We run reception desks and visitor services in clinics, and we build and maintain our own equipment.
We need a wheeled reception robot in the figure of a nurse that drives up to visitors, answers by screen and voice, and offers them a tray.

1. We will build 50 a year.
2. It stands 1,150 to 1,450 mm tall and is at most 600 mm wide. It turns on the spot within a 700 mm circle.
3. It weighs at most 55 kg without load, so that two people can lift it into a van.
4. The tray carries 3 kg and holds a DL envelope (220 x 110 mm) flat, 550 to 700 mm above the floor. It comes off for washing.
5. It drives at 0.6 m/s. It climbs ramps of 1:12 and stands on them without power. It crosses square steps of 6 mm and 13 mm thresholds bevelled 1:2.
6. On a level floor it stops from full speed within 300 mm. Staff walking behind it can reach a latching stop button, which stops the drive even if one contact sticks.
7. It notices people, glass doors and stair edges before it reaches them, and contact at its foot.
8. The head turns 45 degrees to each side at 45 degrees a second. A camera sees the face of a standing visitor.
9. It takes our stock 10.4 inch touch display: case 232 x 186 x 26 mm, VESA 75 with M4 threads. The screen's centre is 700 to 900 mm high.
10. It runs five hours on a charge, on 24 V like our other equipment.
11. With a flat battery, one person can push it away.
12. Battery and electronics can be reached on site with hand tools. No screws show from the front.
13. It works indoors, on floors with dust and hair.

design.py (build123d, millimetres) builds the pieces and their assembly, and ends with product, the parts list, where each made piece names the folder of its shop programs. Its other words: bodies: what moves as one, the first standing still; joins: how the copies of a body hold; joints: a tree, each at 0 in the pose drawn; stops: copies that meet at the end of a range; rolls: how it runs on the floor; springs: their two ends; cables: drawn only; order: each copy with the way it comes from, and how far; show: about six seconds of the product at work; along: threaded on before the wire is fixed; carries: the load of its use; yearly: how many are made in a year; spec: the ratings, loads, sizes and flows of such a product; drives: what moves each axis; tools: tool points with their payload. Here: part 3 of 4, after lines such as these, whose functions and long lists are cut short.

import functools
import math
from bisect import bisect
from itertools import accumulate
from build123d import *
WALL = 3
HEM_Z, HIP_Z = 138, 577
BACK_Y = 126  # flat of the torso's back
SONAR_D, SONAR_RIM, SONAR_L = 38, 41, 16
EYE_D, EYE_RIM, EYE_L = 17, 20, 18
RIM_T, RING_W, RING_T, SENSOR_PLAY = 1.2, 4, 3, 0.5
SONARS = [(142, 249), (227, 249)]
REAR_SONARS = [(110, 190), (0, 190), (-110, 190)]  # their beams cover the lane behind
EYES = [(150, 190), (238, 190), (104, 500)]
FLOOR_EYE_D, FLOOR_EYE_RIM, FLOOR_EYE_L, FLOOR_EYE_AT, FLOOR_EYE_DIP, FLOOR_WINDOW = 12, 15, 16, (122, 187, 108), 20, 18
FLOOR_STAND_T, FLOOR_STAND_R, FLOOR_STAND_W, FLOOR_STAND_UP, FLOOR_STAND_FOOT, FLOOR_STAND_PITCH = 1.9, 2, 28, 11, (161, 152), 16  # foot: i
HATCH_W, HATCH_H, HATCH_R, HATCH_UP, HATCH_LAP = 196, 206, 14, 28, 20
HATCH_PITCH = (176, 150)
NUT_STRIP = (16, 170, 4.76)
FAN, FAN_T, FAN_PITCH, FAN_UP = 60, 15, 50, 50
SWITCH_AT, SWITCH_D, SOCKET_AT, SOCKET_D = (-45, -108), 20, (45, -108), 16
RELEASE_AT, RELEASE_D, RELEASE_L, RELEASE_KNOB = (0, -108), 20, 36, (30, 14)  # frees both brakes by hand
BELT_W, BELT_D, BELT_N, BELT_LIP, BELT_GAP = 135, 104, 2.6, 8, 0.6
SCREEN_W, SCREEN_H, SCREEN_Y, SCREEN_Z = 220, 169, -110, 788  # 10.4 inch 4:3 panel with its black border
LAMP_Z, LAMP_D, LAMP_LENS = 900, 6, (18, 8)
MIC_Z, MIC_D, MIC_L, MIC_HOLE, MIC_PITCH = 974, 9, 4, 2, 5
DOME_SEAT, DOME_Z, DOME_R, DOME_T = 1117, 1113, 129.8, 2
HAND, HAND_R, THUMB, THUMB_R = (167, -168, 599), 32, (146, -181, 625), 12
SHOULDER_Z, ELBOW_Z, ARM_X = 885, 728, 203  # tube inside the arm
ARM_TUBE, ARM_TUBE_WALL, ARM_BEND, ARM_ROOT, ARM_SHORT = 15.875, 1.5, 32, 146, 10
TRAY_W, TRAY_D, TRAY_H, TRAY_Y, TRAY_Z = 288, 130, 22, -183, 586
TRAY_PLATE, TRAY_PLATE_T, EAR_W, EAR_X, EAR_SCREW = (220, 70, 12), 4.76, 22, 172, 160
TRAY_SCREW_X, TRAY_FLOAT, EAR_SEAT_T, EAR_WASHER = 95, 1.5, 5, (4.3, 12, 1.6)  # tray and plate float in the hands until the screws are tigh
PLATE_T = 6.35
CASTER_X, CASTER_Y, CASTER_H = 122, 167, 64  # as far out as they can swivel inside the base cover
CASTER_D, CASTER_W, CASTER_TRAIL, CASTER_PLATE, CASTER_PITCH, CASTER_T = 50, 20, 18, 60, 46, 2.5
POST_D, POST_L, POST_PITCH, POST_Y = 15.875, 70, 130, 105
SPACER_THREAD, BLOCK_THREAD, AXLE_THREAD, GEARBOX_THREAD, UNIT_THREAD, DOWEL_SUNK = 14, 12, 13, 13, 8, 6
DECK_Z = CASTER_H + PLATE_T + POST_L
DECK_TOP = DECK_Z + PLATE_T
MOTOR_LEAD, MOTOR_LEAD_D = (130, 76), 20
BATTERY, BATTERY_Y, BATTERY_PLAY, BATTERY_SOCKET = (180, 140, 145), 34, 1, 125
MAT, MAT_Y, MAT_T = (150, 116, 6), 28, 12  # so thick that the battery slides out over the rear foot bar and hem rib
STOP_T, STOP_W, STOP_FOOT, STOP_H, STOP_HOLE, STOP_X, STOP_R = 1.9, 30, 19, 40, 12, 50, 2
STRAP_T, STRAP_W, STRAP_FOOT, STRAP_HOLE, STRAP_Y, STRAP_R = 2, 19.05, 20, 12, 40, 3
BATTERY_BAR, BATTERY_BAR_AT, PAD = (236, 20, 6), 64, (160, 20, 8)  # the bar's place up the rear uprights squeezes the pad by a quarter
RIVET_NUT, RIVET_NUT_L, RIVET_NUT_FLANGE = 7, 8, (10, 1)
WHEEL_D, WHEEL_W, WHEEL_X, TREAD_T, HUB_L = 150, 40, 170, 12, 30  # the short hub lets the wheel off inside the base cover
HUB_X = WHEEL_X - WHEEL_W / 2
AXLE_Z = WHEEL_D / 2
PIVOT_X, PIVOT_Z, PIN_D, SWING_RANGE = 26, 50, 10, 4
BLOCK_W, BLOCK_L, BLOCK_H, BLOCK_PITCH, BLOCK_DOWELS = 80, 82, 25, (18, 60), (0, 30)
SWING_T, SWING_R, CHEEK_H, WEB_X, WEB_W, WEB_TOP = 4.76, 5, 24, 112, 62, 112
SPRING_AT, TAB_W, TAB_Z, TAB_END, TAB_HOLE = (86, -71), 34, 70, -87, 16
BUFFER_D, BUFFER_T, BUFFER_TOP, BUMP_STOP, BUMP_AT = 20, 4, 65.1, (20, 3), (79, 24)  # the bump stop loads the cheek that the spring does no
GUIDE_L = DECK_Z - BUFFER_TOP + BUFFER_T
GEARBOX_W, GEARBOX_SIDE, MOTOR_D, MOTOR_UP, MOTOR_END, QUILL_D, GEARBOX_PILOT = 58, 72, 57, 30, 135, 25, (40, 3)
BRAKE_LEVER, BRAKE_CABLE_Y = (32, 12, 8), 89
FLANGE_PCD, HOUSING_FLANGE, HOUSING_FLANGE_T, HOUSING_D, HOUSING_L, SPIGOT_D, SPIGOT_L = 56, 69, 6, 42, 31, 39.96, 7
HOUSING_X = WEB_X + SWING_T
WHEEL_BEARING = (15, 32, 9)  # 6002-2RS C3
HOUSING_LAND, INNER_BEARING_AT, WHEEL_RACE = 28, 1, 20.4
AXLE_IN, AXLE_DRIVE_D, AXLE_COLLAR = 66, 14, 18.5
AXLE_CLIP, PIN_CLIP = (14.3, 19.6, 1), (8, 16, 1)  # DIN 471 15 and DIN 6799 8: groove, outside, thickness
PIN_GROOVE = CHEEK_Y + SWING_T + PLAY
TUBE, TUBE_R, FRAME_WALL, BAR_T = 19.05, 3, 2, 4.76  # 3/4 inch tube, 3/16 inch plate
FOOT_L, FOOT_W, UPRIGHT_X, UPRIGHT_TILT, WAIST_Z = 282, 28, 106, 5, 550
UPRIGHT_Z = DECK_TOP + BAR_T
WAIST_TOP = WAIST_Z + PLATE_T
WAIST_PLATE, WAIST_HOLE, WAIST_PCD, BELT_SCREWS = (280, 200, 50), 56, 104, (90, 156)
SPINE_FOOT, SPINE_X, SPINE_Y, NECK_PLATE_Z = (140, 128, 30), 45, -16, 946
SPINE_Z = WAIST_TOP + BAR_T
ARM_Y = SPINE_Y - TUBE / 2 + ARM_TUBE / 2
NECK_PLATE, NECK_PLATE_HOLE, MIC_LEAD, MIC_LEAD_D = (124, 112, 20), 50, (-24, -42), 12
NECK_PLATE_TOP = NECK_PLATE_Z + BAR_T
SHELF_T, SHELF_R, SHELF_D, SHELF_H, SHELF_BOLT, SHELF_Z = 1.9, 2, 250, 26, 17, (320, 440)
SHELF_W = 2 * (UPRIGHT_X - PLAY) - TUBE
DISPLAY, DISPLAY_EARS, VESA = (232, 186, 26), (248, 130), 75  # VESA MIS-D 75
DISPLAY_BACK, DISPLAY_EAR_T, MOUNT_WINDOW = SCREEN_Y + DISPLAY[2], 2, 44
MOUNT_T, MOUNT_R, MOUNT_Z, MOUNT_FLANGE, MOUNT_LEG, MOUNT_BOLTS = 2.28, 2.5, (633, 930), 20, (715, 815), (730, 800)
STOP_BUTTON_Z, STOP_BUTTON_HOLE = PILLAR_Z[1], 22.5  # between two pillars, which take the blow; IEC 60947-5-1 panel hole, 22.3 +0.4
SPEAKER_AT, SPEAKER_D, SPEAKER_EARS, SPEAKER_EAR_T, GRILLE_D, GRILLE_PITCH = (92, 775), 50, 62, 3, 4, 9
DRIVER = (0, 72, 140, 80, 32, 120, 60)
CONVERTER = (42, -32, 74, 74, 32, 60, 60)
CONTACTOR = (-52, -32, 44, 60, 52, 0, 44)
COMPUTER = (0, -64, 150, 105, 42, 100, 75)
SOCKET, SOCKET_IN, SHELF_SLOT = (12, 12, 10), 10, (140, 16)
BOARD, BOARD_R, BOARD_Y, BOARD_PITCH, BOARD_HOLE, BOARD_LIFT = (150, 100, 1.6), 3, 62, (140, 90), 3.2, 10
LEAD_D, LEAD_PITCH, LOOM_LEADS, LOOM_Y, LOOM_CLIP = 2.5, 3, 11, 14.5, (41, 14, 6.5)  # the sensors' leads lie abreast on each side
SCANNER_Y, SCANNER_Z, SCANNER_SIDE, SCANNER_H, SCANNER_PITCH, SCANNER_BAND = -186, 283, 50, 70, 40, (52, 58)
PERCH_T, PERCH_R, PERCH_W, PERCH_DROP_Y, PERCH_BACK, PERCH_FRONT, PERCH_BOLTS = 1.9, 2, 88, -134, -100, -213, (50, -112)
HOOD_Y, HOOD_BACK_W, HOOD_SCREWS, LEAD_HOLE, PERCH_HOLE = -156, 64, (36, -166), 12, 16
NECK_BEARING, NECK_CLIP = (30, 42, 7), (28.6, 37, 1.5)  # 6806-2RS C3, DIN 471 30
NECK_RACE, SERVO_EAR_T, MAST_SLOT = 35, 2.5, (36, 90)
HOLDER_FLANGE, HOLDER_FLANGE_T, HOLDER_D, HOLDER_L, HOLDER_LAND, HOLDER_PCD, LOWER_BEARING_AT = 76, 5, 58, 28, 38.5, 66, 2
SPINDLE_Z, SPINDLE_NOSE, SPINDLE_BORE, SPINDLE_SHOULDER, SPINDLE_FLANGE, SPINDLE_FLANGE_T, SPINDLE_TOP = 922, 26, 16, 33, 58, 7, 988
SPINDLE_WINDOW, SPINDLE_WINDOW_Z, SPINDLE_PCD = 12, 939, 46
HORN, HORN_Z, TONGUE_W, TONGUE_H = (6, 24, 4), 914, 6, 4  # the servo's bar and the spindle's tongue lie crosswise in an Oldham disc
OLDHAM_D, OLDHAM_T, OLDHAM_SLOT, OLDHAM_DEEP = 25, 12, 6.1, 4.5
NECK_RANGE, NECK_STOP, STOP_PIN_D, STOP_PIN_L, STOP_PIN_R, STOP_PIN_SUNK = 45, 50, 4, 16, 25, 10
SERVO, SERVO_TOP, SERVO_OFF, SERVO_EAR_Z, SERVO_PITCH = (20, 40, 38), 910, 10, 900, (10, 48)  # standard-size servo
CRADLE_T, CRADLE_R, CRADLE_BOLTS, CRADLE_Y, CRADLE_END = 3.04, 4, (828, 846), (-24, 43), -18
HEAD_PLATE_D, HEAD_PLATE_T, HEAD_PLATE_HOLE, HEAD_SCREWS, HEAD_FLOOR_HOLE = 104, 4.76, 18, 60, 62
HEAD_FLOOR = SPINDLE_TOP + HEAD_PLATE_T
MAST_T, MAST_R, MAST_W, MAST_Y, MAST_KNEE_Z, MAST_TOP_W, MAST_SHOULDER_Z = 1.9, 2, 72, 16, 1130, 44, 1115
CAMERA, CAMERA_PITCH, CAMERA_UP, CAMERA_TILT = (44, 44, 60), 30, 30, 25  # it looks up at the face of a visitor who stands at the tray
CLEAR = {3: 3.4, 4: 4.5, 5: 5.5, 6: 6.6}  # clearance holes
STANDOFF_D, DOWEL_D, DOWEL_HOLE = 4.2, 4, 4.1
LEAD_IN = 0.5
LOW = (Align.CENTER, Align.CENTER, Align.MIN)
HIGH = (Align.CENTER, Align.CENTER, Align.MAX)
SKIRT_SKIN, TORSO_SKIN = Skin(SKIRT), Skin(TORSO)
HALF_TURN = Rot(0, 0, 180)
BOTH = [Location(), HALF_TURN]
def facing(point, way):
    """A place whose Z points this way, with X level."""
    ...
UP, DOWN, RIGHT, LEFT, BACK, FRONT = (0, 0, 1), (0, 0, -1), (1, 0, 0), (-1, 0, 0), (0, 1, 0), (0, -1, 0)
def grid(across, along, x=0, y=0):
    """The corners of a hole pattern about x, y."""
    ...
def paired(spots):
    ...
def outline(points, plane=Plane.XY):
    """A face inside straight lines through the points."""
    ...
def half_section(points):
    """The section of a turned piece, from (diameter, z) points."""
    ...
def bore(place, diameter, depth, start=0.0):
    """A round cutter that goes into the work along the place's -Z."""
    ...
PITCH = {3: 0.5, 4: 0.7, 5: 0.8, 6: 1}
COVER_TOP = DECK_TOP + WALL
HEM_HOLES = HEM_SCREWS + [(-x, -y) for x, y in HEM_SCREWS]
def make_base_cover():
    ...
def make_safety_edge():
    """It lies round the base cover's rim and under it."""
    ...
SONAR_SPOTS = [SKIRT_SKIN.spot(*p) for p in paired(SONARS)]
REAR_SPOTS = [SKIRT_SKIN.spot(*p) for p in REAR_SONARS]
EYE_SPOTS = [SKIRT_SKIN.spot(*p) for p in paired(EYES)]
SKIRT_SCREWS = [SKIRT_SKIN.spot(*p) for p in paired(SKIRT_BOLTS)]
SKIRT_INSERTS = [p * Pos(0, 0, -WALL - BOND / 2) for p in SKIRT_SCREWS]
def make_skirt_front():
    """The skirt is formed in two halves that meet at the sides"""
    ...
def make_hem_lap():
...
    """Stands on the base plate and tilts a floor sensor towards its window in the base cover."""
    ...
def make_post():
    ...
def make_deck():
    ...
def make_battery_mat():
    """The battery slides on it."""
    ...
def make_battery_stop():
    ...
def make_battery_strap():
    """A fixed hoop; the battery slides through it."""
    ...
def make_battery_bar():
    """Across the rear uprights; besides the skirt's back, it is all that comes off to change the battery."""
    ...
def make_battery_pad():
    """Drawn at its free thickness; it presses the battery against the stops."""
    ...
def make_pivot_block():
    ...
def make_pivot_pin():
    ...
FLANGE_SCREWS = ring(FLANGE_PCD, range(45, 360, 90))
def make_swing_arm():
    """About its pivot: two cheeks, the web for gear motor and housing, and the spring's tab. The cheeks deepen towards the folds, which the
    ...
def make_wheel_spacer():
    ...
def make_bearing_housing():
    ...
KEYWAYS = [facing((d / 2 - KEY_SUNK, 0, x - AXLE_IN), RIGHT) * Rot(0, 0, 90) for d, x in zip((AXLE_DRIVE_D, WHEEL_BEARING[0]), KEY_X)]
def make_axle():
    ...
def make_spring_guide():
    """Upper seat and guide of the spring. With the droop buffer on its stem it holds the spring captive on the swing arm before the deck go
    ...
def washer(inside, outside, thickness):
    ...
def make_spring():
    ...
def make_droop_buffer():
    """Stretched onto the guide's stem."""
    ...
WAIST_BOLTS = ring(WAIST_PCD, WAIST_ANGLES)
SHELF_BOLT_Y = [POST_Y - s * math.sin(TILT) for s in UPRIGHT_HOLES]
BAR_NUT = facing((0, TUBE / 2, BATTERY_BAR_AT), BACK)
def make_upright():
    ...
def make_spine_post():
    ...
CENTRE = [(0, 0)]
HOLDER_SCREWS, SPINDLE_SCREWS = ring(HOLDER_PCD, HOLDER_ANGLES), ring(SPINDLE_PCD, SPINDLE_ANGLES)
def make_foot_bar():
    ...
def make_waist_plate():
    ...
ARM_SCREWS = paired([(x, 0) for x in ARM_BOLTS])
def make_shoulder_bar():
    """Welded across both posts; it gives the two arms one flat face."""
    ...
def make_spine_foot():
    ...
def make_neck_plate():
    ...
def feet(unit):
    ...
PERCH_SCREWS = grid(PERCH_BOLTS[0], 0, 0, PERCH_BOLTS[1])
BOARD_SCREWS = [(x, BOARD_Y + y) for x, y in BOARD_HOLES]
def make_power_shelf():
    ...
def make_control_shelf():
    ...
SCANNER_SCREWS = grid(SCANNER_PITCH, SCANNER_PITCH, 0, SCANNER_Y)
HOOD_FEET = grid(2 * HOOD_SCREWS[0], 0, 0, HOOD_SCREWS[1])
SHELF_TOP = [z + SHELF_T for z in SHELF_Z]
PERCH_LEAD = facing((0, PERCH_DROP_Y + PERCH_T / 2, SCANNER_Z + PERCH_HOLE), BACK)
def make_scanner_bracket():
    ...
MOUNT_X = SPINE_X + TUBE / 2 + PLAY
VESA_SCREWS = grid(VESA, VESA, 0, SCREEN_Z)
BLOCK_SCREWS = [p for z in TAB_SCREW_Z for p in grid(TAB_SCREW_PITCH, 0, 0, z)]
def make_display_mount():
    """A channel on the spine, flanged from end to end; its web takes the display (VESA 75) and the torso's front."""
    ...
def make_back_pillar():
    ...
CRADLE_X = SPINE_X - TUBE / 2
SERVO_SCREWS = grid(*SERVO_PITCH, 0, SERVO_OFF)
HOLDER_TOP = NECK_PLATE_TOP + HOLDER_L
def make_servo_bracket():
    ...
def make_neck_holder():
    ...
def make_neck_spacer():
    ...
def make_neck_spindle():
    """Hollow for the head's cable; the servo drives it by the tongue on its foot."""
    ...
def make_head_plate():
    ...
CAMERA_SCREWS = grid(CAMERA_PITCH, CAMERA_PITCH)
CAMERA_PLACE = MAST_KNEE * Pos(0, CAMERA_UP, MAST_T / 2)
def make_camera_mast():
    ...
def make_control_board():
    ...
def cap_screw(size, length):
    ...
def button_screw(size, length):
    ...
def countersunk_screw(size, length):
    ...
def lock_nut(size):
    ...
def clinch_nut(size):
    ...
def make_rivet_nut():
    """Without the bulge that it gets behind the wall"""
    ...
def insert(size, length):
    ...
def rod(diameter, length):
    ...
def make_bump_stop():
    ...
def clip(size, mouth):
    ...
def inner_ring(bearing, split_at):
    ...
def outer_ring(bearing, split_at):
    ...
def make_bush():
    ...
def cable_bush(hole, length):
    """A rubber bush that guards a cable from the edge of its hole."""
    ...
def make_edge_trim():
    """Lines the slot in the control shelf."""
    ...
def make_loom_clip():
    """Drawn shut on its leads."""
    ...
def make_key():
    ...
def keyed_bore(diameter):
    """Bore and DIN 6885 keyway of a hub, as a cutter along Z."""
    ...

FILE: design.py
def make_gear_motor():
    """Z is the axle and Y is up; the mounting face is at z = 0. Gearbox, motor, brake and encoder in a row."""
    axis = facing((-GEARBOX_SIDE / 2, MOTOR_UP, -GEARBOX_W / 2), RIGHT)
    length = MOTOR_END + GEARBOX_SIDE / 2
    steps = [(0, 0), (MOTOR_D, 0), (MOTOR_D, GEARBOX_SIDE), (MOTOR_D - 7, GEARBOX_SIDE), (MOTOR_D - 7, GEARBOX_SIDE + 6), (MOTOR_D, GEARBOX_SIDE + 6), (MOTOR_D, length - 38),
             (MOTOR_D - 4, length - 38), (MOTOR_D - 4, length - 16), (MOTOR_D - 13, length - 16), (MOTOR_D - 13, length), (0, length)]
    with BuildPart() as motor:
        with BuildSketch():
            RectangleRounded(GEARBOX_SIDE, GEARBOX_SIDE, 8)
        extrude(amount=-GEARBOX_W)
        add(Solid.revolve(half_section(steps), 360, Axis.Z).moved(axis))
        with Locations((MOTOR_LEAD[1], MOTOR_UP, 0)):
            Cylinder(7, 10, align=HIGH)  # cable gland
        with Locations((BRAKE_CABLE_Y - 4, MOTOR_UP, -1)):
            Box(*BRAKE_LEVER, align=(Align.MIN, Align.CENTER, Align.CENTER))  # the brake's release lever under its cap
        Hole(QUILL_D / 2 + 0.05)
        Cylinder(GEARBOX_PILOT[0] / 2, GEARBOX_PILOT[1], align=HIGH, mode=Mode.SUBTRACT)
        add([bore(Pos(*p), 5, GEARBOX_THREAD) for p in FLANGE_SCREWS], mode=Mode.SUBTRACT)
    return motor.part


def make_motor_quill():
    with BuildPart() as quill:
        with Locations((0, 0, -LEAD_IN)):
            Cylinder(QUILL_D / 2, GEARBOX_W - 2 * LEAD_IN, align=HIGH)
        add(keyed_bore(AXLE_DRIVE_D), mode=Mode.SUBTRACT)
    return quill.part


def make_wheel_hub():
    rim, w = WHEEL_D - 2 * TREAD_T, WHEEL_W / 2
    half = lambda boss: [(0, boss), (32, boss), (36, 4), (rim - 14, 4), (rim - 8, w), (rim, w)]
    with BuildPart() as hub:
        revolve(half_section(half(HUB_L - w) + [(d, -z) for d, z in half(w)[::-1]]), Axis.Z)
        add(keyed_bore(WHEEL_BEARING[0]), mode=Mode.SUBTRACT)
        with PolarLocations(rim / 3.3, 5):
            Hole(12)
    return hub.part


def tyre(diameter, width, inside):
    with BuildPart() as tread:
        Cylinder(diameter / 2, width)
        fillet(edges().filter_by(GeomType.CIRCLE), width / 5)
        Hole(inside / 2)
    return tread.part


CASTER_AXLE = (0, CASTER_TRAIL, CASTER_D / 2 - CASTER_H)


def make_caster_plate():
    with BuildPart() as top:
        with BuildSketch():
            RectangleRounded(CASTER_PLATE, CASTER_PLATE, 6)
            with Locations(*grid(CASTER_PITCH, CASTER_PITCH)):
                Circle(CLEAR[5] / 2, mode=Mode.SUBTRACT)
        extrude(amount=-CASTER_T)
        revolve(half_section([(0, -1), (38, -1), (38, -7.5), (10, -7.5), (10, -10.7), (16, -10.7), (16, -12.5), (0, -12.5)]), Axis.Z)  # ball race and king pin
    return top.part


def make_caster_fork():
    _, y, z = CASTER_AXLE
    leg = [(-14, -7.6), (14, -7.6), (y + 7, z - 1), (y + 2, z - 7), (y - 6, z - 5)]
    with BuildPart() as fork:
        with Locations((0, 0, -7.6)):
            Cylinder(20, 3, align=HIGH)
            Hole(10.1 / 2)
        for side in (1, -1):
            extrude(outline(leg, Plane.YZ.offset(side * (CASTER_W / 2 + 1.3))), amount=1.2, both=True)
        with Locations(facing(CASTER_AXLE, RIGHT)):
            Cylinder(4, CASTER_W + 9)
    return fork.part


def make_battery():
    with BuildPart() as pack:
        Box(*BATTERY, align=LOW)
        fillet(edges().filter_by(Axis.Z), 6)
        with Locations((0, BATTERY[1] / 2, BATTERY_SOCKET)):
            Box(44, 16, 14)  # XT60 outlet and charging inlet
    return pack.part


def socket_row(unit, count):
    return [((k - (count - 1) / 2) * (unit[2] - 2.4 * SOCKET_IN) / (count - 1), unit[3] / 2 - SOCKET_IN) for k in range(count)]


SOCKETS = {DRIVER: socket_row(DRIVER, 4), CONVERTER: socket_row(CONVERTER, 3), COMPUTER: socket_row(COMPUTER, 8), CONTACTOR: grid(22, 30)}


def unit_case(unit, fins):
    """A boxed unit on M4 feet, with cooling ribs and keyed sockets on top."""
    _, _, length, width, height, across, along = unit
    with BuildPart() as case:
        Box(length, width, height, align=LOW)
        fillet(edges().filter_by(Axis.Z), 3)
        if fins:
            with Locations((0, 0, height)), GridLocations(0, width / (fins + 1), 1, fins):
                Box(length, width / (fins + 1) / 2, 5, align=HIGH, mode=Mode.SUBTRACT)
        with Locations(*[(x, y, height) for x, y in SOCKETS[unit]]):
            Box(*SOCKET)
        add([bore(facing((*p, 0), DOWN), 4, UNIT_THREAD) for p in grid(across, along)], mode=Mode.SUBTRACT)
    return case.part


def make_motor_driver():
    return unit_case(DRIVER, 8)


def make_converter():
    return unit_case(CONVERTER, 7)


def make_contactor():
    return unit_case(CONTACTOR, 0)


def make_computer():
    return unit_case(COMPUTER, 11)


def make_scanner():
    with BuildPart() as scanner:
        Box(SCANNER_SIDE, SCANNER_SIDE, SCANNER_H / 2 + 5, align=LOW)
        fillet(edges().filter_by(Axis.Z), 4)
        revolve(half_section([(0, 0), (SCANNER_SIDE - 2, 0), (SCANNER_SIDE - 2, SCANNER_BAND[0]), (SCANNER_SIDE - 8, SCANNER_BAND[0]), (SCANNER_SIDE - 8, SCANNER_BAND[1]),
                              (SCANNER_SIDE - 3, SCANNER_BAND[1]), (SCANNER_SIDE - 6, SCANNER_H), (0, SCANNER_H)]), Axis.Z)
        add([bore(facing((*p, 0), DOWN), 3, 7) for p in grid(SCANNER_PITCH, SCANNER_PITCH)], mode=Mode.SUBTRACT)
    return scanner.part


def make_scanner_window():
    return washer(SCANNER_SIDE - 8, SCANNER_SIDE - 2, SCANNER_BAND[1] - SCANNER_BAND[0])


def panel_part(diameter, length, rim, rim_t, dish=0.0):
    """A round part that goes through a panel from outside and stops on its rim."""
    face = [(diameter - 6, rim_t), (diameter - 7, rim_t - dish), (0, rim_t - dish)] if dish else [(0, rim_t)]
    with BuildPart() as part:
        revolve(half_section([(0, -length), (diameter - 1, -length), (diameter, LEAD_IN - length), (diameter, 0), (rim, 0), (rim - 1, rim_t), *face]), Axis.Z)
    return part.part


def make_release_knob():
    (knob, height), d = RELEASE_KNOB, RELEASE_D
    with BuildPart() as release:
        revolve(half_section([(0, -RELEASE_L), (d - 1, -RELEASE_L), (d, LEAD_IN - RELEASE_L), (d, 0), (d + 5, 0), (d + 5, 2), (12, 2), (12, height - 7),
                              (knob, height - 5), (knob, height - 2), (knob - 6, height), (0, height)]), Axis.Z)
    return release.part


def make_stop_button():
    with BuildPart() as button:
        revolve(half_section([(0, -14), (22, -14), (22, 0), (30, 0), (30, 8), (20, 8), (20, 16), (40, 16), (40, 22), (32, 27), (0, 29)]), Axis.Z)
    return button.part


def make_stop_contacts():
    with BuildPart() as block:
        Cylinder(15, 14, align=HIGH)
        with Locations((0, 0, -14)):
            Box(30, 36, 28, align=HIGH)
        Cylinder(22 / 2, 13, align=HIGH, mode=Mode.SUBTRACT)
    return block.part


def make_lamp():
    with BuildPart() as lamp:
        with BuildSketch():
            Ellipse(LAMP_LENS[0] / 2, LAMP_LENS[1] / 2)
        extrude(amount=1.5)
        Cylinder(LAMP_D / 2, 9, align=HIGH)
    return lamp.part


def make_speaker():
    with BuildPart() as speaker:
        with BuildSketch():
            Circle(SPEAKER_D / 2 + 1)
            SlotCenterToCenter(SPEAKER_EARS, 10, rotation=90)
            with Locations(*grid(0, SPEAKER_EARS)):
                Circle(CLEAR[3] / 2, mode=Mode.SUBTRACT)
        extrude(amount=-SPEAKER_EAR_T)
        revolve(half_section([(0, -2), (SPEAKER_D - 2, -2), (24, -15), (32, -15), (32, -25), (0, -25)]), Axis.Z)
        Cone(8, SPEAKER_D / 2 - 3, 9, align=HIGH, mode=Mode.SUBTRACT)
    return speaker.part


def make_fan():
    with BuildPart() as fan:
        with BuildSketch():
            RectangleRounded(FAN, FAN, 4)
            Circle(FAN / 2 - 2, mode=Mode.SUBTRACT)
            Circle(FAN / 5)
            with PolarLocations(FAN / 3, 7):
                Rectangle(FAN / 3, 5, rotation=15)
            with Locations(*grid(FAN_PITCH, FAN_PITCH)):
                Circle(CLEAR[4] / 2, mode=Mode.SUBTRACT)
        extrude(amount=-FAN_T)
    return fan.part


def make_display():
    """Z points out of the glass."""
    with BuildPart() as display:
        Box(*DISPLAY, align=HIGH)
        with BuildSketch():
            with Locations(*grid(0, DISPLAY_EARS[1])):
                RectangleRounded(DISPLAY_EARS[0] + 12, 16, 3)
            with Locations(*grid(*DISPLAY_EARS)):
                Circle(CLEAR[3] / 2, mode=Mode.SUBTRACT)
        extrude(amount=-DISPLAY_EAR_T)
        with Locations((0, 0, -DISPLAY[2])):
            Box(26, 12, 8, align=HIGH)  # sockets
        add([bore(facing((*p, -DISPLAY[2]), DOWN), 4, UNIT_THREAD) for p in grid(VESA, VESA)], mode=Mode.SUBTRACT)
    return display.part


def make_servo():
    """The output axis is Z; the case's top is at z = 0."""
    with BuildPart() as servo:
        with Locations((0, SERVO_OFF)):
            Box(*SERVO, align=HIGH)
        fillet(edges().filter_by(Axis.Z), 2)
        with BuildSketch(Plane.XY.offset(SERVO_EAR_Z - SERVO_TOP)):
            with Locations((0, SERVO_OFF)):
                RectangleRounded(SERVO[0] - 1, SERVO_PITCH[1] + 7, 2)
            with Locations(*SERVO_SCREWS):
                Circle(CLEAR[3] / 2, mode=Mode.SUBTRACT)
        extrude(amount=SERVO_EAR_T)
        Cylinder(6.06 / 2, 8, align=HIGH, mode=Mode.SUBTRACT)
    return servo.part


def make_servo_horn():
    with BuildPart() as horn:
        with Locations((0, 0, -7.95)):
            Cylinder(6 / 2, 8 + HORN_Z - SERVO_TOP, align=LOW)
        with BuildSketch(Plane.XY.offset(HORN_Z - SERVO_TOP)):
            RectangleRounded(*HORN[:2], 1)
        extrude(amount=HORN[2])
    return horn.part


def make_oldham_disc():
    """It slides along both bars, and so takes up 1.5 mm between the servo's axis and the spindle's."""
    half, end = OLDHAM_SLOT / 2, OLDHAM_T / 2
    side = [(half, end - OLDHAM_DEEP), (half, end - 2 * LEAD_IN), (half + 2 * LEAD_IN, end)]
    slot = side + [(-u, z) for u, z in side[::-1]]
    with BuildPart() as disc:
        Cylinder(OLDHAM_D / 2, OLDHAM_T)
        extrude(outline(slot, Plane.YZ), amount=OLDHAM_D, both=True, mode=Mode.SUBTRACT)
        extrude(outline([(u, -z) for u, z in slot], Plane.XZ), amount=OLDHAM_D, both=True, mode=Mode.SUBTRACT)
    return disc.part


def make_camera():
    """Z is the line of sight; the back is at z = 0."""
    with BuildPart() as camera:
        Box(*CAMERA, align=LOW)
        fillet(edges().filter_by(Axis.Z), 4)
        Cylinder(15, CAMERA[2] + 26, align=LOW)
        add([bore(facing((*p, 0), DOWN), 3, 7) for p in grid(CAMERA_PITCH, CAMERA_PITCH)], mode=Mode.SUBTRACT)
    return camera.part


# ---- Places. Right and left are as seen from the front; copy 1 of a drive piece is the right one.


def flat(spots, z, way=UP):
    return [facing((x, y, z), way) for x, y in spots]


def upright(spots, y, way=BACK):
    return [facing((x, y, z), way) for x, z in spots]


def drives(*places):
    return [half * place for half in BOTH for place in places]


def on_axle(x, way=RIGHT):
    return facing((x, 0, AXLE_Z), way)


def on_pivot(y):
    return [facing((PIVOT_X, side * y, PIVOT_Z), (0, side, 0)) for side in (1, -1)]


def seated(spots, places, rim):
    """Where the rims of the skirt's sensors come to rest."""
    return [place * Pos(0, 0, SKIRT_SKIN.rise(*spot, rim / 2) + 0.03) for spot, place in zip(spots, places)]


def ringed(spots, places, radius):
    """Where the clip rings of the skirt's sensors come to rest."""
    return [place * Pos(0, 0, -SKIRT_SKIN.sag(*spot, radius) - RING_T - 0.02) for spot, place in zip(spots, places)]


HERE, PROUD = Location(), Pos(0, 0, 0.03)
BASE_TOP, TAB_TOP = CASTER_H + PLATE_T, TAB_Z + SWING_T
WHEEL_BEARINGS = drives(on_axle(HOUSING_X + INNER_BEARING_AT), on_axle(HOUSING_X + HOUSING_L - WHEEL_BEARING[2]))
NECK_BEARINGS = [Pos(0, 0, NECK_PLATE_TOP + LOWER_BEARING_AT), Pos(0, 0, HOLDER_TOP - NECK_BEARING[2])]
REAR_PANEL = HALF_TURN * PANEL
HATCH = REAR_PANEL * Pos(0, HATCH_UP)
SONAR_PLACES = seated(paired(SONARS), SONAR_SPOTS, SONAR_RIM) + SONAR_SEATS + [HALF_TURN * p for p in seated(REAR_SONARS, REAR_SPOTS, SONAR_RIM)]
SONAR_RINGS = (ringed(paired(SONARS), SONAR_SPOTS, SONAR_D / 2 + RING_W) + [p * Pos(0, 0, -WALL - RING_T) for p in SONAR_SEATS]
               + [HALF_TURN * p for p in ringed(REAR_SONARS, REAR_SPOTS, SONAR_D / 2 + RING_W)])
EYE_PLACES = seated(paired(EYES), EYE_SPOTS, EYE_RIM) + EYE_SEATS
EYE_RINGS = ringed(paired(EYES), EYE_SPOTS, EYE_D / 2 + RING_W) + [p * Pos(0, 0, -WALL - RING_T) for p in EYE_SEATS]
SHELF_BOLTS = [(side, y, z + SHELF_BOLT) for z, reach in zip(SHELF_Z, SHELF_BOLT_Y) for side, y in grid(2, 2 * reach)]
MOUNT_SIDES = [(side, z) for side in (1, -1) for z in MOUNT_BOLTS]
FLOOR_EYE_PLACES = [p * FLOOR_LOOK for p in FLOOR_STANDS] + [LOOKOUT]
FLOOR_EYE_RINGS = [p * Pos(0, 0, -FLOOR_STAND_T - RING_T) for p in FLOOR_EYE_PLACES[:4]] + [LOOKOUT * Pos(0, 0, -WALL - RING_T)]
RELEASE_PLACE, BACK_LEG = REAR_PANEL * Pos(*RELEASE_AT), Pos(0, POST_Y, UPRIGHT_Z) * Rot(UPRIGHT_TILT, 0, 0)
BAR_PLACE = BACK_LEG * BAR_NUT * Pos(0, 0, RIVET_NUT_FLANGE[1])
EAR_SEATS = flat(grid(2 * EAR_SCREW, 0, 0, HAND[1]), HAND_SEAT, DOWN)
TRAY_SEATS = flat(grid(2 * TRAY_SCREW_X, 0, 0, HAND[1]), TRAY_Z, DOWN)
CAP_SEATS, CAP_WASHER = [p * Pos(0, 0, -DOME_T - 0.05) * Rot(180, 0, 0) for p in CAP_SPOTS], (3.2, 7, 0.5)
LOOM_CLIPS = [facing((side * SHELF_W / 2, LOOM_Y, z + SHELF_BOLT), (side, 0, 0)) for z in SHELF_Z for side in (1, -1)]
STOP_BUTTON = facing((0, BACK_Y, STOP_BUTTON_Z), BACK)

if __name__ == "__main__":
    base_plate, post, deck, pivot_block, pivot_pin = make_base_plate(), make_post(), make_deck(), make_pivot_block(), make_pivot_pin()
    caster_plate, caster_fork, caster_wheel = make_caster_plate(), make_caster_fork(), tyre(CASTER_D, CASTER_W, 8.1)
    swing_arm, housing, axle, guide, spring, buffer = make_swing_arm(), make_bearing_housing(), make_axle(), make_spring_guide(), make_spring(), make_droop_buffer()
    gear_motor, quill, hub, tread = make_gear_motor(), make_motor_quill(), make_wheel_hub(), tyre(WHEEL_D, WHEEL_W, WHEEL_D - 2 * TREAD_T)
    wheel_inner, wheel_outer = inner_ring(WHEEL_BEARING, WHEEL_RACE), outer_ring(WHEEL_BEARING, WHEEL_RACE)
    neck_inner, neck_outer = inner_ring(NECK_BEARING, NECK_RACE), outer_ring(NECK_BEARING, NECK_RACE)
    bush, key, pin_clip, axle_clip, bump_stop, dowel = make_bush(), make_key(), clip(PIN_CLIP, 6.5), clip(AXLE_CLIP, 3), make_bump_stop(), rod(DOWEL_D, 12)
    axle_washer, buffer_washer, ear_washer, cap_washer = washer(6.6, 25, 1.5), washer(5.3, 20, 1.5), washer(*EAR_WASHER), washer(*CAP_WASHER)
    guide_screw, deck_screw, wheel_spacer = countersunk_screw(5, 16), countersunk_screw(6, 16), make_wheel_spacer()
    stop, strap, rivet_nut, foot_bar, frame_upright = make_battery_stop(), make_battery_strap(), make_rivet_nut(), make_foot_bar(), make_upright()
    spine_post, arm_lug, pillar, speaker = make_spine_post(), make_arm_lug(), make_back_pillar(), make_speaker()
    hem_rib, hip_block, nut_strip, standoff = make_hem_rib(), make_hip_block(), make_nut_strip(), washer(3, STANDOFF_D, BOARD_LIFT)
    sonar, sonar_ring = panel_part(SONAR_D, SONAR_L, SONAR_RIM, RIM_T, 2), washer(SONAR_D, SONAR_D + 2 * RING_W, RING_T)

    eye, eye_ring = panel_part(EYE_D, EYE_L, EYE_RIM, RIM_T), washer(EYE_D, EYE_D + 2 * RING_W, RING_T)
    floor_eye, floor_eye_ring = panel_part(FLOOR_EYE_D, FLOOR_EYE_L, FLOOR_EYE_RIM, RIM_T), washer(FLOOR_EYE_D, FLOOR_EYE_D + 2 * RING_W, RING_T)
    hem_lap, knee_lap, hip_lap = make_hem_lap(), make_knee_lap(), make_hip_lap()
    waist_lap, chest_lap, shoulder_lap = make_waist_lap(), make_chest_lap(), make_shoulder_lap()
    shelf_nut, bracket_nut, deck_bush = clinch_nut(5), clinch_nut(4), cable_bush(MOTOR_LEAD_D, 8)
    loom_clip, dome_lug, floor_bracket = make_loom_clip(), make_dome_lug(), make_floor_sensor_bracket()
    assembly = Compound(children=[
        Pos(0, 0, CASTER_H) * base_plate,  # Base plate-1
        *[p * caster_plate for p in flat(CASTERS, CASTER_H)],  # Caster plate
        *[p * caster_fork for p in flat(CASTERS, CASTER_H)],  # Caster fork
        *[p * facing(CASTER_AXLE, RIGHT) * caster_wheel for p in flat(CASTERS, CASTER_H)],  # Caster wheel
        *[p * button_screw(5, 8) for p in flat(CASTER_SCREWS, CASTER_H - CASTER_T, DOWN)],  # Caster screw
        *[p * floor_bracket for p in FLOOR_STANDS],  # Floor sensor bracket
        *[p * button_screw(4, 8) for p in flat(FLOOR_STAND_SCREWS, BASE_TOP + FLOOR_STAND_T)],  # Floor sensor bracket screw
        *[p * floor_eye for p in FLOOR_EYE_PLACES],  # Floor sensor
        *[p * floor_eye_ring for p in FLOOR_EYE_RINGS],  # Floor sensor clip
        Pos(0, 0, CASTER_H) * pivot_block,  # Pivot block-1
        *[p * dowel for p in flat(grid(*BLOCK_DOWELS), CASTER_H - DOWEL_SUNK)],  # Dowel
        *[p * cap_screw(5, 16) for p in flat(grid(*BLOCK_PITCH), BASE_TOP)],  # Pivot block screw
        *[p * bush for p in drives(*on_pivot(BLOCK_L / 2))],  # Pivot bush
        *[p * pivot_pin for p in drives(on_pivot(0)[0])],  # Pivot pin
        *[p * Rot(0, 0, 90) * pin_clip for p in drives(*on_pivot(PIN_GROOVE))],  # Pin clip
        *[p * swing_arm for p in drives(Pos(PIVOT_X, 0, PIVOT_Z))],  # Swing arm
        *[p * housing for p in drives(on_axle(HOUSING_X))],  # Bearing housing
        *[p * wheel_outer for p in WHEEL_BEARINGS],  # Wheel bearing outer ring
        *[p * wheel_inner for p in WHEEL_BEARINGS],  # Wheel bearing inner ring
        *[p * wheel_spacer for p in drives(on_axle(HOUSING_X + INNER_BEARING_AT + WHEEL_BEARING[2]))],  # Wheel spacer
        *[p * axle for p in drives(on_axle(AXLE_IN))],  # Axle
        *[p * axle_clip for p in drives(on_axle(HOUSING_X + INNER_BEARING_AT - AXLE_CLIP[2]))],  # Axle circlip
        *[p * key for p in drives(*[on_axle(AXLE_IN) * way for way in KEYWAYS])],  # Key
        *[p * gear_motor for p in drives(on_axle(WEB_X))],  # Gear motor
        *[p * quill for p in drives(on_axle(WEB_X))],  # Gear motor output
        *[p * cap_screw(5, 20) for p in drives(*[on_axle(HOUSING_X + HOUSING_FLANGE_T) * Pos(*s) for s in FLANGE_SCREWS])],  # Housing screw
        *[p * hub for p in drives(on_axle(WHEEL_X))],  # Wheel hub
        *[p * tread for p in drives(on_axle(WHEEL_X))],  # Tyre
        *[p * axle_washer for p in drives(on_axle(HUB_X + HUB_L))],  # Axle washer
        *[p * cap_screw(6, 12) for p in drives(on_axle(HUB_X + HUB_L + 1.5))],  # Axle screw
        *[p * post for p in flat(POSTS, BASE_TOP)],  # Post
        *[p * cap_screw(6, 16) for p in flat(POSTS, CASTER_H, DOWN)],  # Post screw
        *[p * spring for p in flat(opposite(SPRING_AT), TAB_TOP)],  # Spring
        Pos(0, 0, DECK_Z) * deck,  # Deck-1
        *[p * deck_screw for p in flat(DECK_SCREWS, DECK_TOP)],  # Deck screw
        *[p * guide for p in flat(opposite(SPRING_AT), DECK_Z)],  # Spring guide
        *[p * guide_screw for p in flat(opposite(SPRING_AT), DECK_TOP)],  # Guide screw
        *[p * bump_stop for p in flat(opposite(BUMP_AT), DECK_Z)],  # Bump stop
        *[p * buffer for p in flat(opposite(SPRING_AT), DECK_Z - GUIDE_L)],  # Droop buffer
        *[p * buffer_washer for p in flat(opposite(SPRING_AT), DECK_Z - GUIDE_L, DOWN)],  # Buffer washer
        *[p * cap_screw(5, 12) for p in flat(opposite(SPRING_AT), DECK_Z - GUIDE_L - 1.5, DOWN)],  # Buffer screw
        *[p * deck_bush for p in flat(DECK_LEADS, DECK_TOP)],  # Deck cable bush
        Pos(0, MAT_Y, DECK_TOP) * make_battery_mat(),  # Battery mat-1
        Pos(0, BATTERY_Y, DECK_TOP + MAT_T) * make_battery(),  # Battery-1
        *[Pos(0, 0, DECK_TOP) * p * stop for p in BATTERY_STOPS],  # Battery stop
        *[p * button_screw(4, 8) for p in flat(STOP_SCREWS, DECK_TOP + STOP_T)],  # Battery stop screw
        *[p * strap for p in flat(grid(0, 2 * STRAP_Y, 0, BATTERY_Y), DECK_TOP)],  # Battery strap
        *[p * button_screw(4, 8) for p in flat(STRAP_SCREWS, DECK_TOP + STRAP_T)],  # Strap screw
        *[p * foot_bar for p in flat(grid(0, 2 * POST_Y), DECK_TOP)],  # Foot bar
        *[Pos(x, y, UPRIGHT_Z) * BOTH[y < 0] * Rot(UPRIGHT_TILT, 0, 0) * frame_upright for x, y in grid(2 * UPRIGHT_X, 2 * POST_Y)],  # Upright
        Pos(0, 0, WAIST_Z) * make_waist_plate(),  # Waist plate-1
        *[p * cap_screw(6, 20) for p in flat(FRAME_SCREWS, UPRIGHT_Z)],  # Frame screw
        *[Pos(x, 0) * BACK_LEG * BAR_NUT * rivet_nut for x, _ in grid(2 * UPRIGHT_X, 0)],  # Rivet nut
        BAR_PLACE * make_battery_bar(),  # Battery bar-1
        BAR_PLACE * Pos(0, 0, -PAD[2]) * make_battery_pad(),  # Battery pad-1
        *[BAR_PLACE * Pos(x, 0, BAR_T) * cap_screw(5, 16) for x, _ in grid(2 * UPRIGHT_X, 0)],  # Battery bar screw
        HERE * make_base_cover(),  # Base cover-1
        HERE * make_safety_edge(),  # Safety edge-1
        Pos(0, 0, SHELF_Z[0]) * make_power_shelf(),  # Power shelf-1
        Pos(0, 0, SHELF_Z[1]) * make_control_shelf(),  # Control shelf-1
        *[facing((side * (SHELF_W / 2 - SHELF_T), y, z), (-side, 0, 0)) * shelf_nut for side, y, z in SHELF_BOLTS],  # Shelf nut
        *[facing((side * (UPRIGHT_X + TUBE / 2), y, z), (side, 0, 0)) * cap_screw(5, 25) for side, y, z in SHELF_BOLTS],  # Shelf screw
        Pos(*DRIVER[:2], SHELF_TOP[0]) * make_motor_driver(),  # Motor driver-1
        Pos(*CONVERTER[:2], SHELF_TOP[0]) * make_converter(),  # Converter-1
        Pos(*CONTACTOR[:2], SHELF_TOP[0]) * make_contactor(),  # Contactor-1
        *[p * button_screw(4, 8) for p in flat(feet(DRIVER) + feet(CONVERTER) + feet(CONTACTOR), SHELF_Z[0], DOWN)],  # Power unit screw
        HERE * make_scanner_bracket(),  # Scanner bracket-1
        PERCH_LEAD * cable_bush(PERCH_HOLE, 5),  # Scanner cable bush-1
        *[p * bracket_nut for p in flat(PERCH_SCREWS, SHELF_Z[0], DOWN)],  # Scanner bracket nut
        *[p * button_screw(4, 8) for p in flat(PERCH_SCREWS, SHELF_TOP[0] + PERCH_T)],  # Scanner bracket screw
        Pos(0, SCANNER_Y, SCANNER_Z) * make_scanner(),  # Laser scanner-1
        Pos(0, SCANNER_Y, SCANNER_Z + SCANNER_BAND[0]) * make_scanner_window(),  # Scanner window-1
        HERE * make_scanner_hood(),  # Scanner hood-1
        *[p * insert(3, 4) for p in flat(HOOD_FEET, SCANNER_Z, DOWN)],  # Hood insert
        *[p * button_screw(3, 6) for p in flat(SCANNER_SCREWS + HOOD_FEET, SCANNER_Z - PERCH_T, DOWN)],  # Scanner screw
        Pos(*COMPUTER[:2], SHELF_TOP[1]) * make_computer(),  # Computer-1
        *[p * button_screw(4, 8) for p in flat(feet(COMPUTER), SHELF_Z[1], DOWN)],  # Computer screw
        Pos(0, 0, SHELF_TOP[1]) * make_edge_trim(),  # Edge trim-1
        *[p * loom_clip for p in LOOM_CLIPS],  # Loom clip
        *[p * standoff for p in flat(BOARD_SCREWS, SHELF_Z[1])],  # Standoff
        Pos(0, BOARD_Y, SHELF_Z[1] + BOARD_LIFT) * make_control_board(),  # Control board-1
        *[p * button_screw(3, 6) for p in flat(BOARD_SCREWS, SHELF_Z[1] + BOARD_LIFT + BOARD[2])],  # Board screw
        HERE * make_skirt_front(),  # Skirt front-1
        HALF_TURN * make_skirt_back(),  # Skirt back-1
        *[half * hem_lap for half in BOTH],  # Hem lap
        *[half * knee_lap for half in BOTH],  # Knee lap
        *[half * hip_lap for half in BOTH],  # Hip lap
        *[half * Pos(0, 0, COVER_TOP) * hem_rib for half in BOTH],  # Hem rib
        *[p * insert(5, 8) for p in flat(HEM_HOLES, COVER_TOP, DOWN)],  # Hem insert
        *[p * cap_screw(5, 16) for p in flat(HEM_HOLES, DECK_Z, DOWN)],  # Hem screw
        HERE * make_lookout_holder(),  # Lookout holder-1
        *[half * hip_block for half in BOTH],  # Hip block
        *[HALF_TURN * p * insert(3, 6) for p in SKIRT_INSERTS],  # Skirt insert
        *[HALF_TURN * p * PROUD * button_screw(3, 10) for p in SKIRT_SCREWS],  # Skirt screw
        HERE * make_lower_strip(),  # Lower strip-1
        HERE * make_upper_strip(),  # Upper strip-1
        *[p * sonar for p in SONAR_PLACES],  # Sonar
        *[p * sonar_ring for p in SONAR_RINGS],  # Sonar clip
        *[p * eye for p in EYE_PLACES],  # Proximity sensor
        *[p * eye_ring for p in EYE_RINGS],  # Proximity sensor clip
        *[HATCH * Pos(x, 0, -WALL - NUT_STRIP[2]) * nut_strip for x, _ in grid(HATCH_PITCH[0], 0)],  # Nut strip
        HATCH * make_hatch(),  # Hatch-1
        *[HATCH * Pos(*s, WALL) * button_screw(4, 12) for s in grid(*HATCH_PITCH)],  # Hatch screw
        HATCH * Pos(0, FAN_UP) * make_fan(),  # Fan-1
        *[HATCH * Pos(*s, WALL) * button_screw(4, 25) for s in FAN_SCREWS],  # Fan screw
        *[HATCH * Pos(*s, -FAN_T) * Rot(180, 0, 0) * lock_nut(4) for s in FAN_SCREWS],  # Fan nut
        REAR_PANEL * Pos(*SWITCH_AT) * panel_part(SWITCH_D, 26, SWITCH_D + 5, 3, 1),  # Main switch-1
        REAR_PANEL * Pos(*SWITCH_AT, -WALL - RING_T) * washer(SWITCH_D, SWITCH_D + 2 * RING_W, RING_T),  # Switch ring-1
        REAR_PANEL * Pos(*SOCKET_AT) * panel_part(SOCKET_D, 16, SOCKET_D + 4, 2, 8),  # Charging socket-1
        REAR_PANEL * Pos(*SOCKET_AT, -WALL - RING_T) * washer(SOCKET_D, SOCKET_D + 2 * RING_W, RING_T),  # Socket ring-1
        RELEASE_PLACE * make_release_knob(),  # Brake release-1
        RELEASE_PLACE * Pos(0, 0, -WALL - RING_T) * washer(RELEASE_D, RELEASE_D + 2 * RING_W, RING_T),  # Release ring-1
        HERE * make_belt(),  # Belt-1
        *[p * cap_screw(5, 30) for p in flat(grid(*BELT_SCREWS), HIP_Z + BELT_GAP + WALL)],  # Belt screw
        Pos(0, 0, WAIST_TOP) * make_spine_foot(),  # Spine foot-1
        *[p * spine_post for p in flat(grid(2 * SPINE_X, 0, 0, SPINE_Y), SPINE_Z)],  # Spine post
        facing((0, SPINE_Y - TUBE / 2, SHOULDER_Z), FRONT) * make_shoulder_bar(),  # Shoulder bar-1
        Pos(0, 0, NECK_PLATE_Z) * make_neck_plate(),  # Neck plate-1
        Pos(*MIC_LEAD, NECK_PLATE_TOP) * cable_bush(MIC_LEAD_D, 6),  # Collar cable bush-1
        *[p * cap_screw(6, 12) for p in flat(WAIST_BOLTS, SPINE_Z)],  # Waist screw
        Pos(0, 0, SPINE_Z) * cable_bush(WAIST_HOLE, 12),  # Waist cable bush-1
        *[p * pillar for p in upright(BACK_SCREWS, SPINE_Y + TUBE / 2)],  # Back pillar
        *[p * cap_screw(5, 30) for p in upright(BACK_SCREWS, SPINE_Y - TUBE / 2, FRONT)],  # Pillar screw
        HERE * make_display_mount(),  # Display mount-1
        *[facing((side * (MOUNT_X + MOUNT_T), SPINE_Y, z), (side, 0, 0)) * cap_screw(5, 30) for side, z in MOUNT_SIDES],  # Mount screw
        *[facing((side * CRADLE_X, SPINE_Y, z), (-side, 0, 0)) * lock_nut(5) for side, z in MOUNT_SIDES],  # Mount nut
        facing((0, SCREEN_Y, SCREEN_Z), FRONT) * make_display(),  # Display-1
        *[p * button_screw(4, 8) for p in upright(VESA_SCREWS, DISPLAY_BACK + MOUNT_T)],  # Display screw
        HERE * make_bezel(),  # Bezel-1
        *[p * insert(3, 4) for p in upright(BEZEL_SCREWS, SCREEN_Y)],  # Bezel insert
        *[p * button_screw(3, 6) for p in upright(BEZEL_SCREWS, SCREEN_Y + DISPLAY_EAR_T)],  # Bezel screw
        HERE * make_servo_bracket(),  # Servo bracket-1
        *[facing((CRADLE_X + TUBE, SPINE_Y, z), RIGHT) * cap_screw(5, 30) for z in CRADLE_BOLTS],  # Servo bracket screw
        *[facing((CRADLE_X - CRADLE_T, SPINE_Y, z), LEFT) * lock_nut(5) for z in CRADLE_BOLTS],  # Servo bracket nut
        Pos(0, 0, SERVO_TOP) * make_servo(),  # Neck servo-1
        Pos(0, 0, SERVO_TOP) * make_servo_horn(),  # Servo horn-1
        *[p * cap_screw(3, 6) for p in flat(SERVO_SCREWS, SERVO_EAR_Z + SERVO_EAR_T)],  # Servo screw
        Pos(0, 0, HORN_Z + HORN[2] - OLDHAM_DEEP + OLDHAM_T / 2) * make_oldham_disc(),  # Oldham disc-1
        Pos(0, 0, NECK_PLATE_TOP) * make_neck_holder(),  # Neck holder-1
        *[p * cap_screw(4, 10) for p in flat(HOLDER_SCREWS, NECK_PLATE_TOP + HOLDER_FLANGE_T)],  # Holder screw
        Pos(0, STOP_PIN_R, HOLDER_TOP - STOP_PIN_SUNK) * rod(STOP_PIN_D, STOP_PIN_L),  # Neck stop pin-1
        *[p * neck_outer for p in NECK_BEARINGS],  # Neck bearing outer ring
        *[p * neck_inner for p in NECK_BEARINGS],  # Neck bearing inner ring
        NECK_BEARINGS[0] * Pos(0, 0, NECK_BEARING[2]) * make_neck_spacer(),  # Neck spacer-1
        Pos(0, 0, SPINDLE_Z) * make_neck_spindle(),  # Neck spindle-1
        NECK_BEARINGS[0] * Pos(0, 0, -NECK_CLIP[2]) * clip(NECK_CLIP, 4),  # Neck circlip-1
        facing((0, SPINDLE_NOSE / 2, SPINDLE_WINDOW_Z), BACK) * cable_bush(SPINDLE_WINDOW, 6),  # Neck cable bush-1
        HERE * make_torso_front(),  # Torso front-1
        *[half * waist_lap for half in BOTH],  # Waist lap
        *[half * chest_lap for half in BOTH],  # Chest lap
        *[half * shoulder_lap for half in BOTH],  # Shoulder lap
        HERE * make_waist_block(),  # Waist block-1
        HERE * make_chest_block(),  # Chest block-1
        *[p * insert(4, 8) for p in upright(BLOCK_SCREWS, DISPLAY_BACK)],  # Torso insert
        *[p * cap_screw(4, 10) for p in upright(BLOCK_SCREWS, DISPLAY_BACK + MOUNT_T)],  # Torso screw
        LAMP_SPOT * PROUD * make_lamp(),  # Status lamp-1
        HERE * make_right_arm_tube(),  # Right arm tube-1
        HERE * make_right_arm_front(),  # Right arm front-1
        HERE * make_right_arm_back(),  # Right arm back-1
        HERE * make_right_hand(),  # Right hand-1
        HERE * make_left_arm_tube(),  # Left arm tube-1
        HERE * make_left_arm_front(),  # Left arm front-1
        HERE * make_left_arm_back(),  # Left arm back-1
        HERE * make_left_hand(),  # Left hand-1
        *[Pos(side * ARM_ROOT, ARM_Y, SHOULDER_Z) * Rot(0, -side * 90, 0) * arm_lug for side in (1, -1)],  # Arm lug
        *[p * cap_screw(6, 25) for p in upright([(x, SHOULDER_Z) for x, _ in ARM_SCREWS], ARM_Y + ARM_TUBE / 2)],  # Arm screw
        Pos(0, HAND[1], TRAY_PLATE_Z) * make_tray_plate(),  # Tray plate-1
        *[p * ear_washer for p in EAR_SEATS],  # Ear washer
        *[p * Pos(0, 0, EAR_WASHER[2]) * cap_screw(4, 12) for p in EAR_SEATS],  # Ear screw
        Pos(0, TRAY_Y, TRAY_Z) * make_tray(),  # Tray-1
        *[p * insert(4, 8) for p in TRAY_SEATS],  # Tray insert
        *[p * Pos(0, 0, TRAY_PLATE_T) * button_screw(4, 12) for p in TRAY_SEATS],  # Tray screw
        HALF_TURN * make_torso_back(),  # Torso back-1
        *[p * button_screw(5, 12) for p in upright(BACK_SCREWS, BACK_Y)],  # Back screw
        *[p * speaker for p in upright(paired([SPEAKER_AT]), BACK_Y - WALL)],  # Speaker
        *[p * button_screw(3, 12) for p in upright(SPEAKER_SCREWS, BACK_Y)],  # Speaker screw
        *[p * lock_nut(3) for p in upright(SPEAKER_SCREWS, BACK_Y - WALL - SPEAKER_EAR_T, FRONT)],  # Speaker nut
        STOP_BUTTON * make_stop_button(),  # Stop button-1
        STOP_BUTTON * Pos(0, 0, -WALL) * make_stop_contacts(),  # Stop contacts-1
        HERE * make_collar_front(),  # Collar front-1
        HALF_TURN * make_collar_back(),  # Collar back-1
        MIC_SEAT * Pos(0, 0, -MIC_L) * rod(MIC_D, MIC_L),  # Microphone-1
        Pos(0, 0, SPINDLE_TOP) * make_head_plate(),  # Head plate-1
        Pos(0, 0, HEAD_FLOOR) * cable_bush(HEAD_PLATE_HOLE, 4.5),  # Head cable bush-1
        *[p * cap_screw(4, 12) for p in flat(SPINDLE_SCREWS, HEAD_FLOOR)],  # Head plate screw
        HERE * make_hair(),  # Hair-1
        HERE * make_face_shell(),  # Face-1
        HERE * make_eye_shade(),  # Eye shade-1
        HERE * make_camera_mast(),  # Camera mast-1
        *[facing((x, y, FLOOR_TOP + (MAST_T if y > 0 else WALL)), UP) * cap_screw(4, 10) for x, y in HEAD_HOLES],  # Head screw
        CAMERA_PLACE * make_camera(),  # Camera-1
        *[CAMERA_PLACE * Pos(*p, -MAST_T) * Rot(180, 0, 0) * button_screw(3, 6) for p in CAMERA_SCREWS],  # Camera screw
        HERE * make_dome(),  # Dome-1
        *[turn * dome_lug for turn in DOME_TURNS],  # Dome lug
        *[turn * DOME_INSERT * Pos(0, 0, -0.02) * insert(3, 4) for turn in DOME_TURNS],  # Dome insert
        *[turn * DOME_SCREW * button_screw(3, 10) for turn in DOME_TURNS],  # Dome screw
        HERE * make_cap(),  # Cap-1
        *[p * Pos(0, 0, 0.1) * Rot(180, 0, 0) * insert(3, 4) for p in CAP_SPOTS],  # Cap insert
        *[p * cap_washer for p in CAP_SEATS],  # Cap washer
        *[p * Pos(0, 0, CAP_WASHER[2]) * button_screw(3, 6) for p in CAP_SEATS],  # Cap screw
    ])


# ---- Product

WHITE, PINK, BLACK, DARK = "#f2f0ea paint", "#ee9d9d paint", "black paint", "black plastic"
ALUMINIUM, SHEET, STEEL = "aluminium 6061-T6", "aluminium 5052-H32", "mild steel S235"
MADE = {
    ("ABS", WHITE): ["Skirt front", "Skirt back", "Torso front", "Torso back", "Hatch", "Tray"],
    ("ABS", PINK): ["Base cover"],
    ("ABS", "white plastic"): ["Hem rib", "Battery mat"],
    ("acrylic", "#2b2d31 clear plastic"): ["Dome"],
    ("resin", WHITE): ["Cap", "Right arm front", "Right arm back", "Left arm front", "Left arm back"],
    ("resin", PINK): ["Face", "Collar front", "Collar back", "Bezel", "Belt", "Right hand", "Left hand", "Upper strip", "Lower strip", "Scanner hood", "Lookout holder"],
    ("resin", BLACK): ["Hair", "Eye shade"],
    ("ABS", "grey plastic"): ["Hip block", "Waist block", "Chest block", "Hem lap", "Knee lap", "Hip lap", "Waist lap", "Chest lap", "Shoulder lap"],
    ("ABS", DARK): ["Dome lug"],
    (ALUMINIUM, "aluminium"): ["Post", "Pivot block", "Bearing housing", "Wheel spacer", "Back pillar", "Neck holder", "Neck spacer", "Neck spindle", "Head plate", "Spring guide"],
    (ALUMINIUM, WHITE): ["Tray plate"],
    (SHEET, "aluminium"): ["Power shelf", "Control shelf", "Scanner bracket", "Display mount", "Camera mast", "Floor sensor bracket"],
    (STEEL, "zinc steel"): ["Base plate", "Deck", "Swing arm", "Battery stop", "Battery strap", "Battery bar", "Nut strip", "Right arm tube", "Left arm tube", "Arm lug"],
    (STEEL, "dark grey paint"): ["Foot bar", "Upright", "Waist plate", "Spine foot", "Spine post", "Shoulder bar", "Neck plate"],
    ("steel C45", "blackened steel"): ["Axle", "Pivot pin"],
    ("stainless steel 304", "stainless steel"): ["Servo bracket"],
    ("spring steel", "blackened steel"): ["Spring"],
    ("rubber", "black rubber"): ["Droop buffer"],
    ("foam", "black foam"): ["Battery pad"],
    ("FR4", "green plastic"): ["Control board"],
}
# The screws of chassis, drives, frames and neck take medium threadlocker or a nylon-insert nut. Those of the covers take none: it crazes ABS and acrylic.
STANDARD = {
    "ISO7380 M3x6": ["Scanner screw", "Board screw", "Bezel screw", "Camera screw", "Cap screw"], "ISO7380 M3x10": ["Skirt screw", "Dome screw"], "ISO7380 M3x12": ["Speaker screw"],
    "ISO7380 M4x8": ["Floor sensor bracket screw", "Battery stop screw", "Strap screw", "Power unit screw", "Scanner bracket screw", "Computer screw", "Display screw"],
    "ISO7380 M4x12": ["Hatch screw", "Tray screw"], "ISO7380 M4x25": ["Fan screw"], "ISO7380 M5x8": ["Caster screw"], "ISO7380 M5x12": ["Back screw"],
    "ISO4762 M3x6": ["Servo screw"],
    "ISO4762 M4x10": ["Holder screw", "Torso screw", "Head screw"], "ISO4762 M4x12": ["Ear screw", "Head plate screw"],
    "ISO4762 M5x12": ["Buffer screw"], "ISO4762 M5x16": ["Pivot block screw", "Hem screw", "Battery bar screw"], "ISO4762 M5x20": ["Housing screw"], "ISO4762 M5x25": ["Shelf screw"],
    "ISO4762 M5x30": ["Belt screw", "Pillar screw", "Mount screw", "Servo bracket screw"],
    "ISO4762 M6x12": ["Axle screw", "Waist screw"], "ISO4762 M6x16": ["Post screw"], "ISO4762 M6x20": ["Frame screw"], "ISO4762 M6x25": ["Arm screw"],
    "ISO10642 M5x16": ["Guide screw"], "ISO10642 M6x16": ["Deck screw"], "NYLON M3": ["Cap washer"],
    "ISO10511 M3": ["Speaker nut"], "ISO10511 M4": ["Fan nut"], "ISO7040 M5": ["Mount nut", "Servo bracket nut"],
    "CLINCH M5": ["Shelf nut"], "CLINCH M4": ["Scanner bracket nut"], "STANDOFF M3x10": ["Standoff"],
    "INSERT M3x4": ["Hood insert", "Bezel insert", "Cap insert", "Dome insert"], "INSERT M3x6": ["Skirt insert"], "INSERT M4x8": ["Torso insert", "Tray insert"], "INSERT M5x8": ["Hem insert"],
    "ISO2338 4x12": ["Dowel"], "DIN6799 8": ["Pin clip"], "FOOT 20x3": ["Bump stop"],
    "BEARING 6002": ["Wheel bearing outer ring", "Wheel bearing inner ring"],
}


def unit(name, material, finish, grams, threads=(), **more):
    return {"bought": name, "material": material, "finish": finish, "grams": grams, **({"threads": list(threads)} if threads else {}), **more}


def holes(size, spots, z0, z1):
    return [{"male": False, "d": size, "pitch": PITCH[size], "from": [x, y, z0], "to": [x, y, z1]} for x, y in spots]


def fine(male, size, z0, z1):
    return [{"male": male, "d": size, "pitch": 1, "from": [0, 0, z0], "to": [0, 0, z1]}]


def boxed(name, size, finish, grams):
    return unit(name, "aluminium", finish, grams, holes(4, grid(*size[-2:]), 0, UNIT_THREAD))


GEAR_MOTOR = ("brushless gear motor 24 V 60 W 3000 rpm, 30:1 right-angle hypoid gearbox with 14 mm hollow shaft, "
              "spring-applied holding brake 0.06 N m with release lever, Hall sensors, 500-line encoder")
DRIVE_WHEEL, CASTER = "drive wheel 150 x 40, polyurethane on aluminium, 15 mm keyed bore", "swivel castor 50 x 20 with 60 x 60 plate, 40 kg"

NECK_SERVO, SCANNER = "servo 30 kg cm 6 V with spur gears, position sensor and bar horn", "laser scanner 12 V 2 W, 10 m, 50 x 50 x 70"
UNITS = {
    "Caster plate": unit(CASTER, "steel", "zinc steel", 100), "Caster fork": unit(CASTER, "steel", "zinc steel", 70), "Caster wheel": unit(CASTER, "polyurethane", "grey rubber", 45),
    "Gear motor": unit(GEAR_MOTOR, "aluminium", "dark grey paint", 2100, holes(5, FLANGE_SCREWS, 0, -GEARBOX_THREAD)), "Gear motor output": unit(GEAR_MOTOR, "steel", "steel", 130),
    "Wheel hub": unit(DRIVE_WHEEL, "aluminium", "aluminium", 480), "Tyre": unit(DRIVE_WHEEL, "polyurethane", "dark grey rubber", 240),
    "Pivot bush": unit("flanged sintered bronze bush 10 x 12 x 13", "bronze", "bronze", 4), "Key": unit("parallel key DIN 6885 A 5 x 5 x 25", "steel", "steel", 5),
    "Axle circlip": unit("circlip DIN 471 15", "spring steel", "blackened steel", 1, flexible=True), "Neck circlip": unit("circlip DIN 471 30", "spring steel", "blackened steel", 3, flexible=True),
    **{f"{name} cable bush": unit(f"rubber cable bush (grommet) for a {d} mm hole", "rubber", "black rubber", math.ceil(d * d / 1000))
       for name, d in (("Deck", MOTOR_LEAD_D), ("Scanner", PERCH_HOLE), ("Waist", WAIST_HOLE), ("Neck", SPINDLE_WINDOW), ("Collar", MIC_LEAD_D), ("Head", HEAD_PLATE_HOLE))},
    "Edge trim": unit("rubber edge trim (grommet strip) for 2 mm sheet, 300 long", "rubber", "black rubber", 3),
    "Loom clip": unit("self-adhesive flat cable clip that opens, 33 wide", "nylon", DARK, 3),
    "Neck stop pin": unit("hardened dowel pin ISO 8734 4 x 16", "bearing steel 100Cr6", "steel", 2),
    "Axle washer": unit("mudguard washer 6.6 x 25 x 1.5", "steel", "zinc steel", 5), "Buffer washer": unit("mudguard washer 5.3 x 20 x 1.5", "steel", "zinc steel", 3),
    "Ear washer": unit("heavy washer DIN 7349 4.3 x 12 x 1.6", "steel", "zinc steel", 1),
    "Rivet nut": unit("blind rivet nut M5 with flat head, for a 7 mm hole", "steel", "zinc steel", 2, holes(5, CENTRE, RIVET_NUT_FLANGE[1], -RIVET_NUT_L)),
    "Oldham disc": unit("torque disc of an Oldham coupling, 25 mm, 4 N m", "acetal", DARK, 6),
    "Neck bearing outer ring": unit("ball bearing 6806-2RS C3 30 x 42 x 7", "steel", "steel", 15), "Neck bearing inner ring": unit("ball bearing 6806-2RS C3 30 x 42 x 7", "steel", "steel", 11),
    "Battery": unit("lithium iron phosphate battery pack 25.6 V 25 Ah with protection board, thermistor and 20 A fuse", "plastic", "blue plastic", 6200),
    "Motor driver": boxed("two-channel brushless motor driver 24 V, 2 x 10 A, with inrush limiter, safe torque off input, brake outputs and encoder inputs", DRIVER, "blackened steel", 450),
    "Converter": boxed("DC-DC converter 24 V to 12 V 10 A and 6 V 4 A", CONVERTER, "aluminium", 300),
    "Contactor": boxed("DC contactor 30 A with mirror contact, coil 24 V 2 W", CONTACTOR, DARK, 180),
    "Computer": boxed("fanless computer 12 V 20 W with wireless module and audio amplifier", COMPUTER, "dark grey paint", 950),
    "Laser scanner": unit(SCANNER, "plastic", DARK, 125, holes(3, grid(SCANNER_PITCH, SCANNER_PITCH), 0, 7)), "Scanner window": unit(SCANNER, "plastic", "#c8701e plastic", 5),
    "Sonar": unit("electrostatic ultrasonic range sensor 12 V 0.5 W, 38 mm, with 5 V trigger input and echo output", "plastic", "#2e2a22 plastic", 20), "Sonar clip": unit("push-on clip ring 38 mm", "plastic", DARK, 2),
    "Proximity sensor": unit("infrared proximity sensor 5 V 0.1 W, 17 mm", "plastic", DARK, 10), "Proximity sensor clip": unit("push-on clip ring 17 mm", "plastic", DARK, 1),
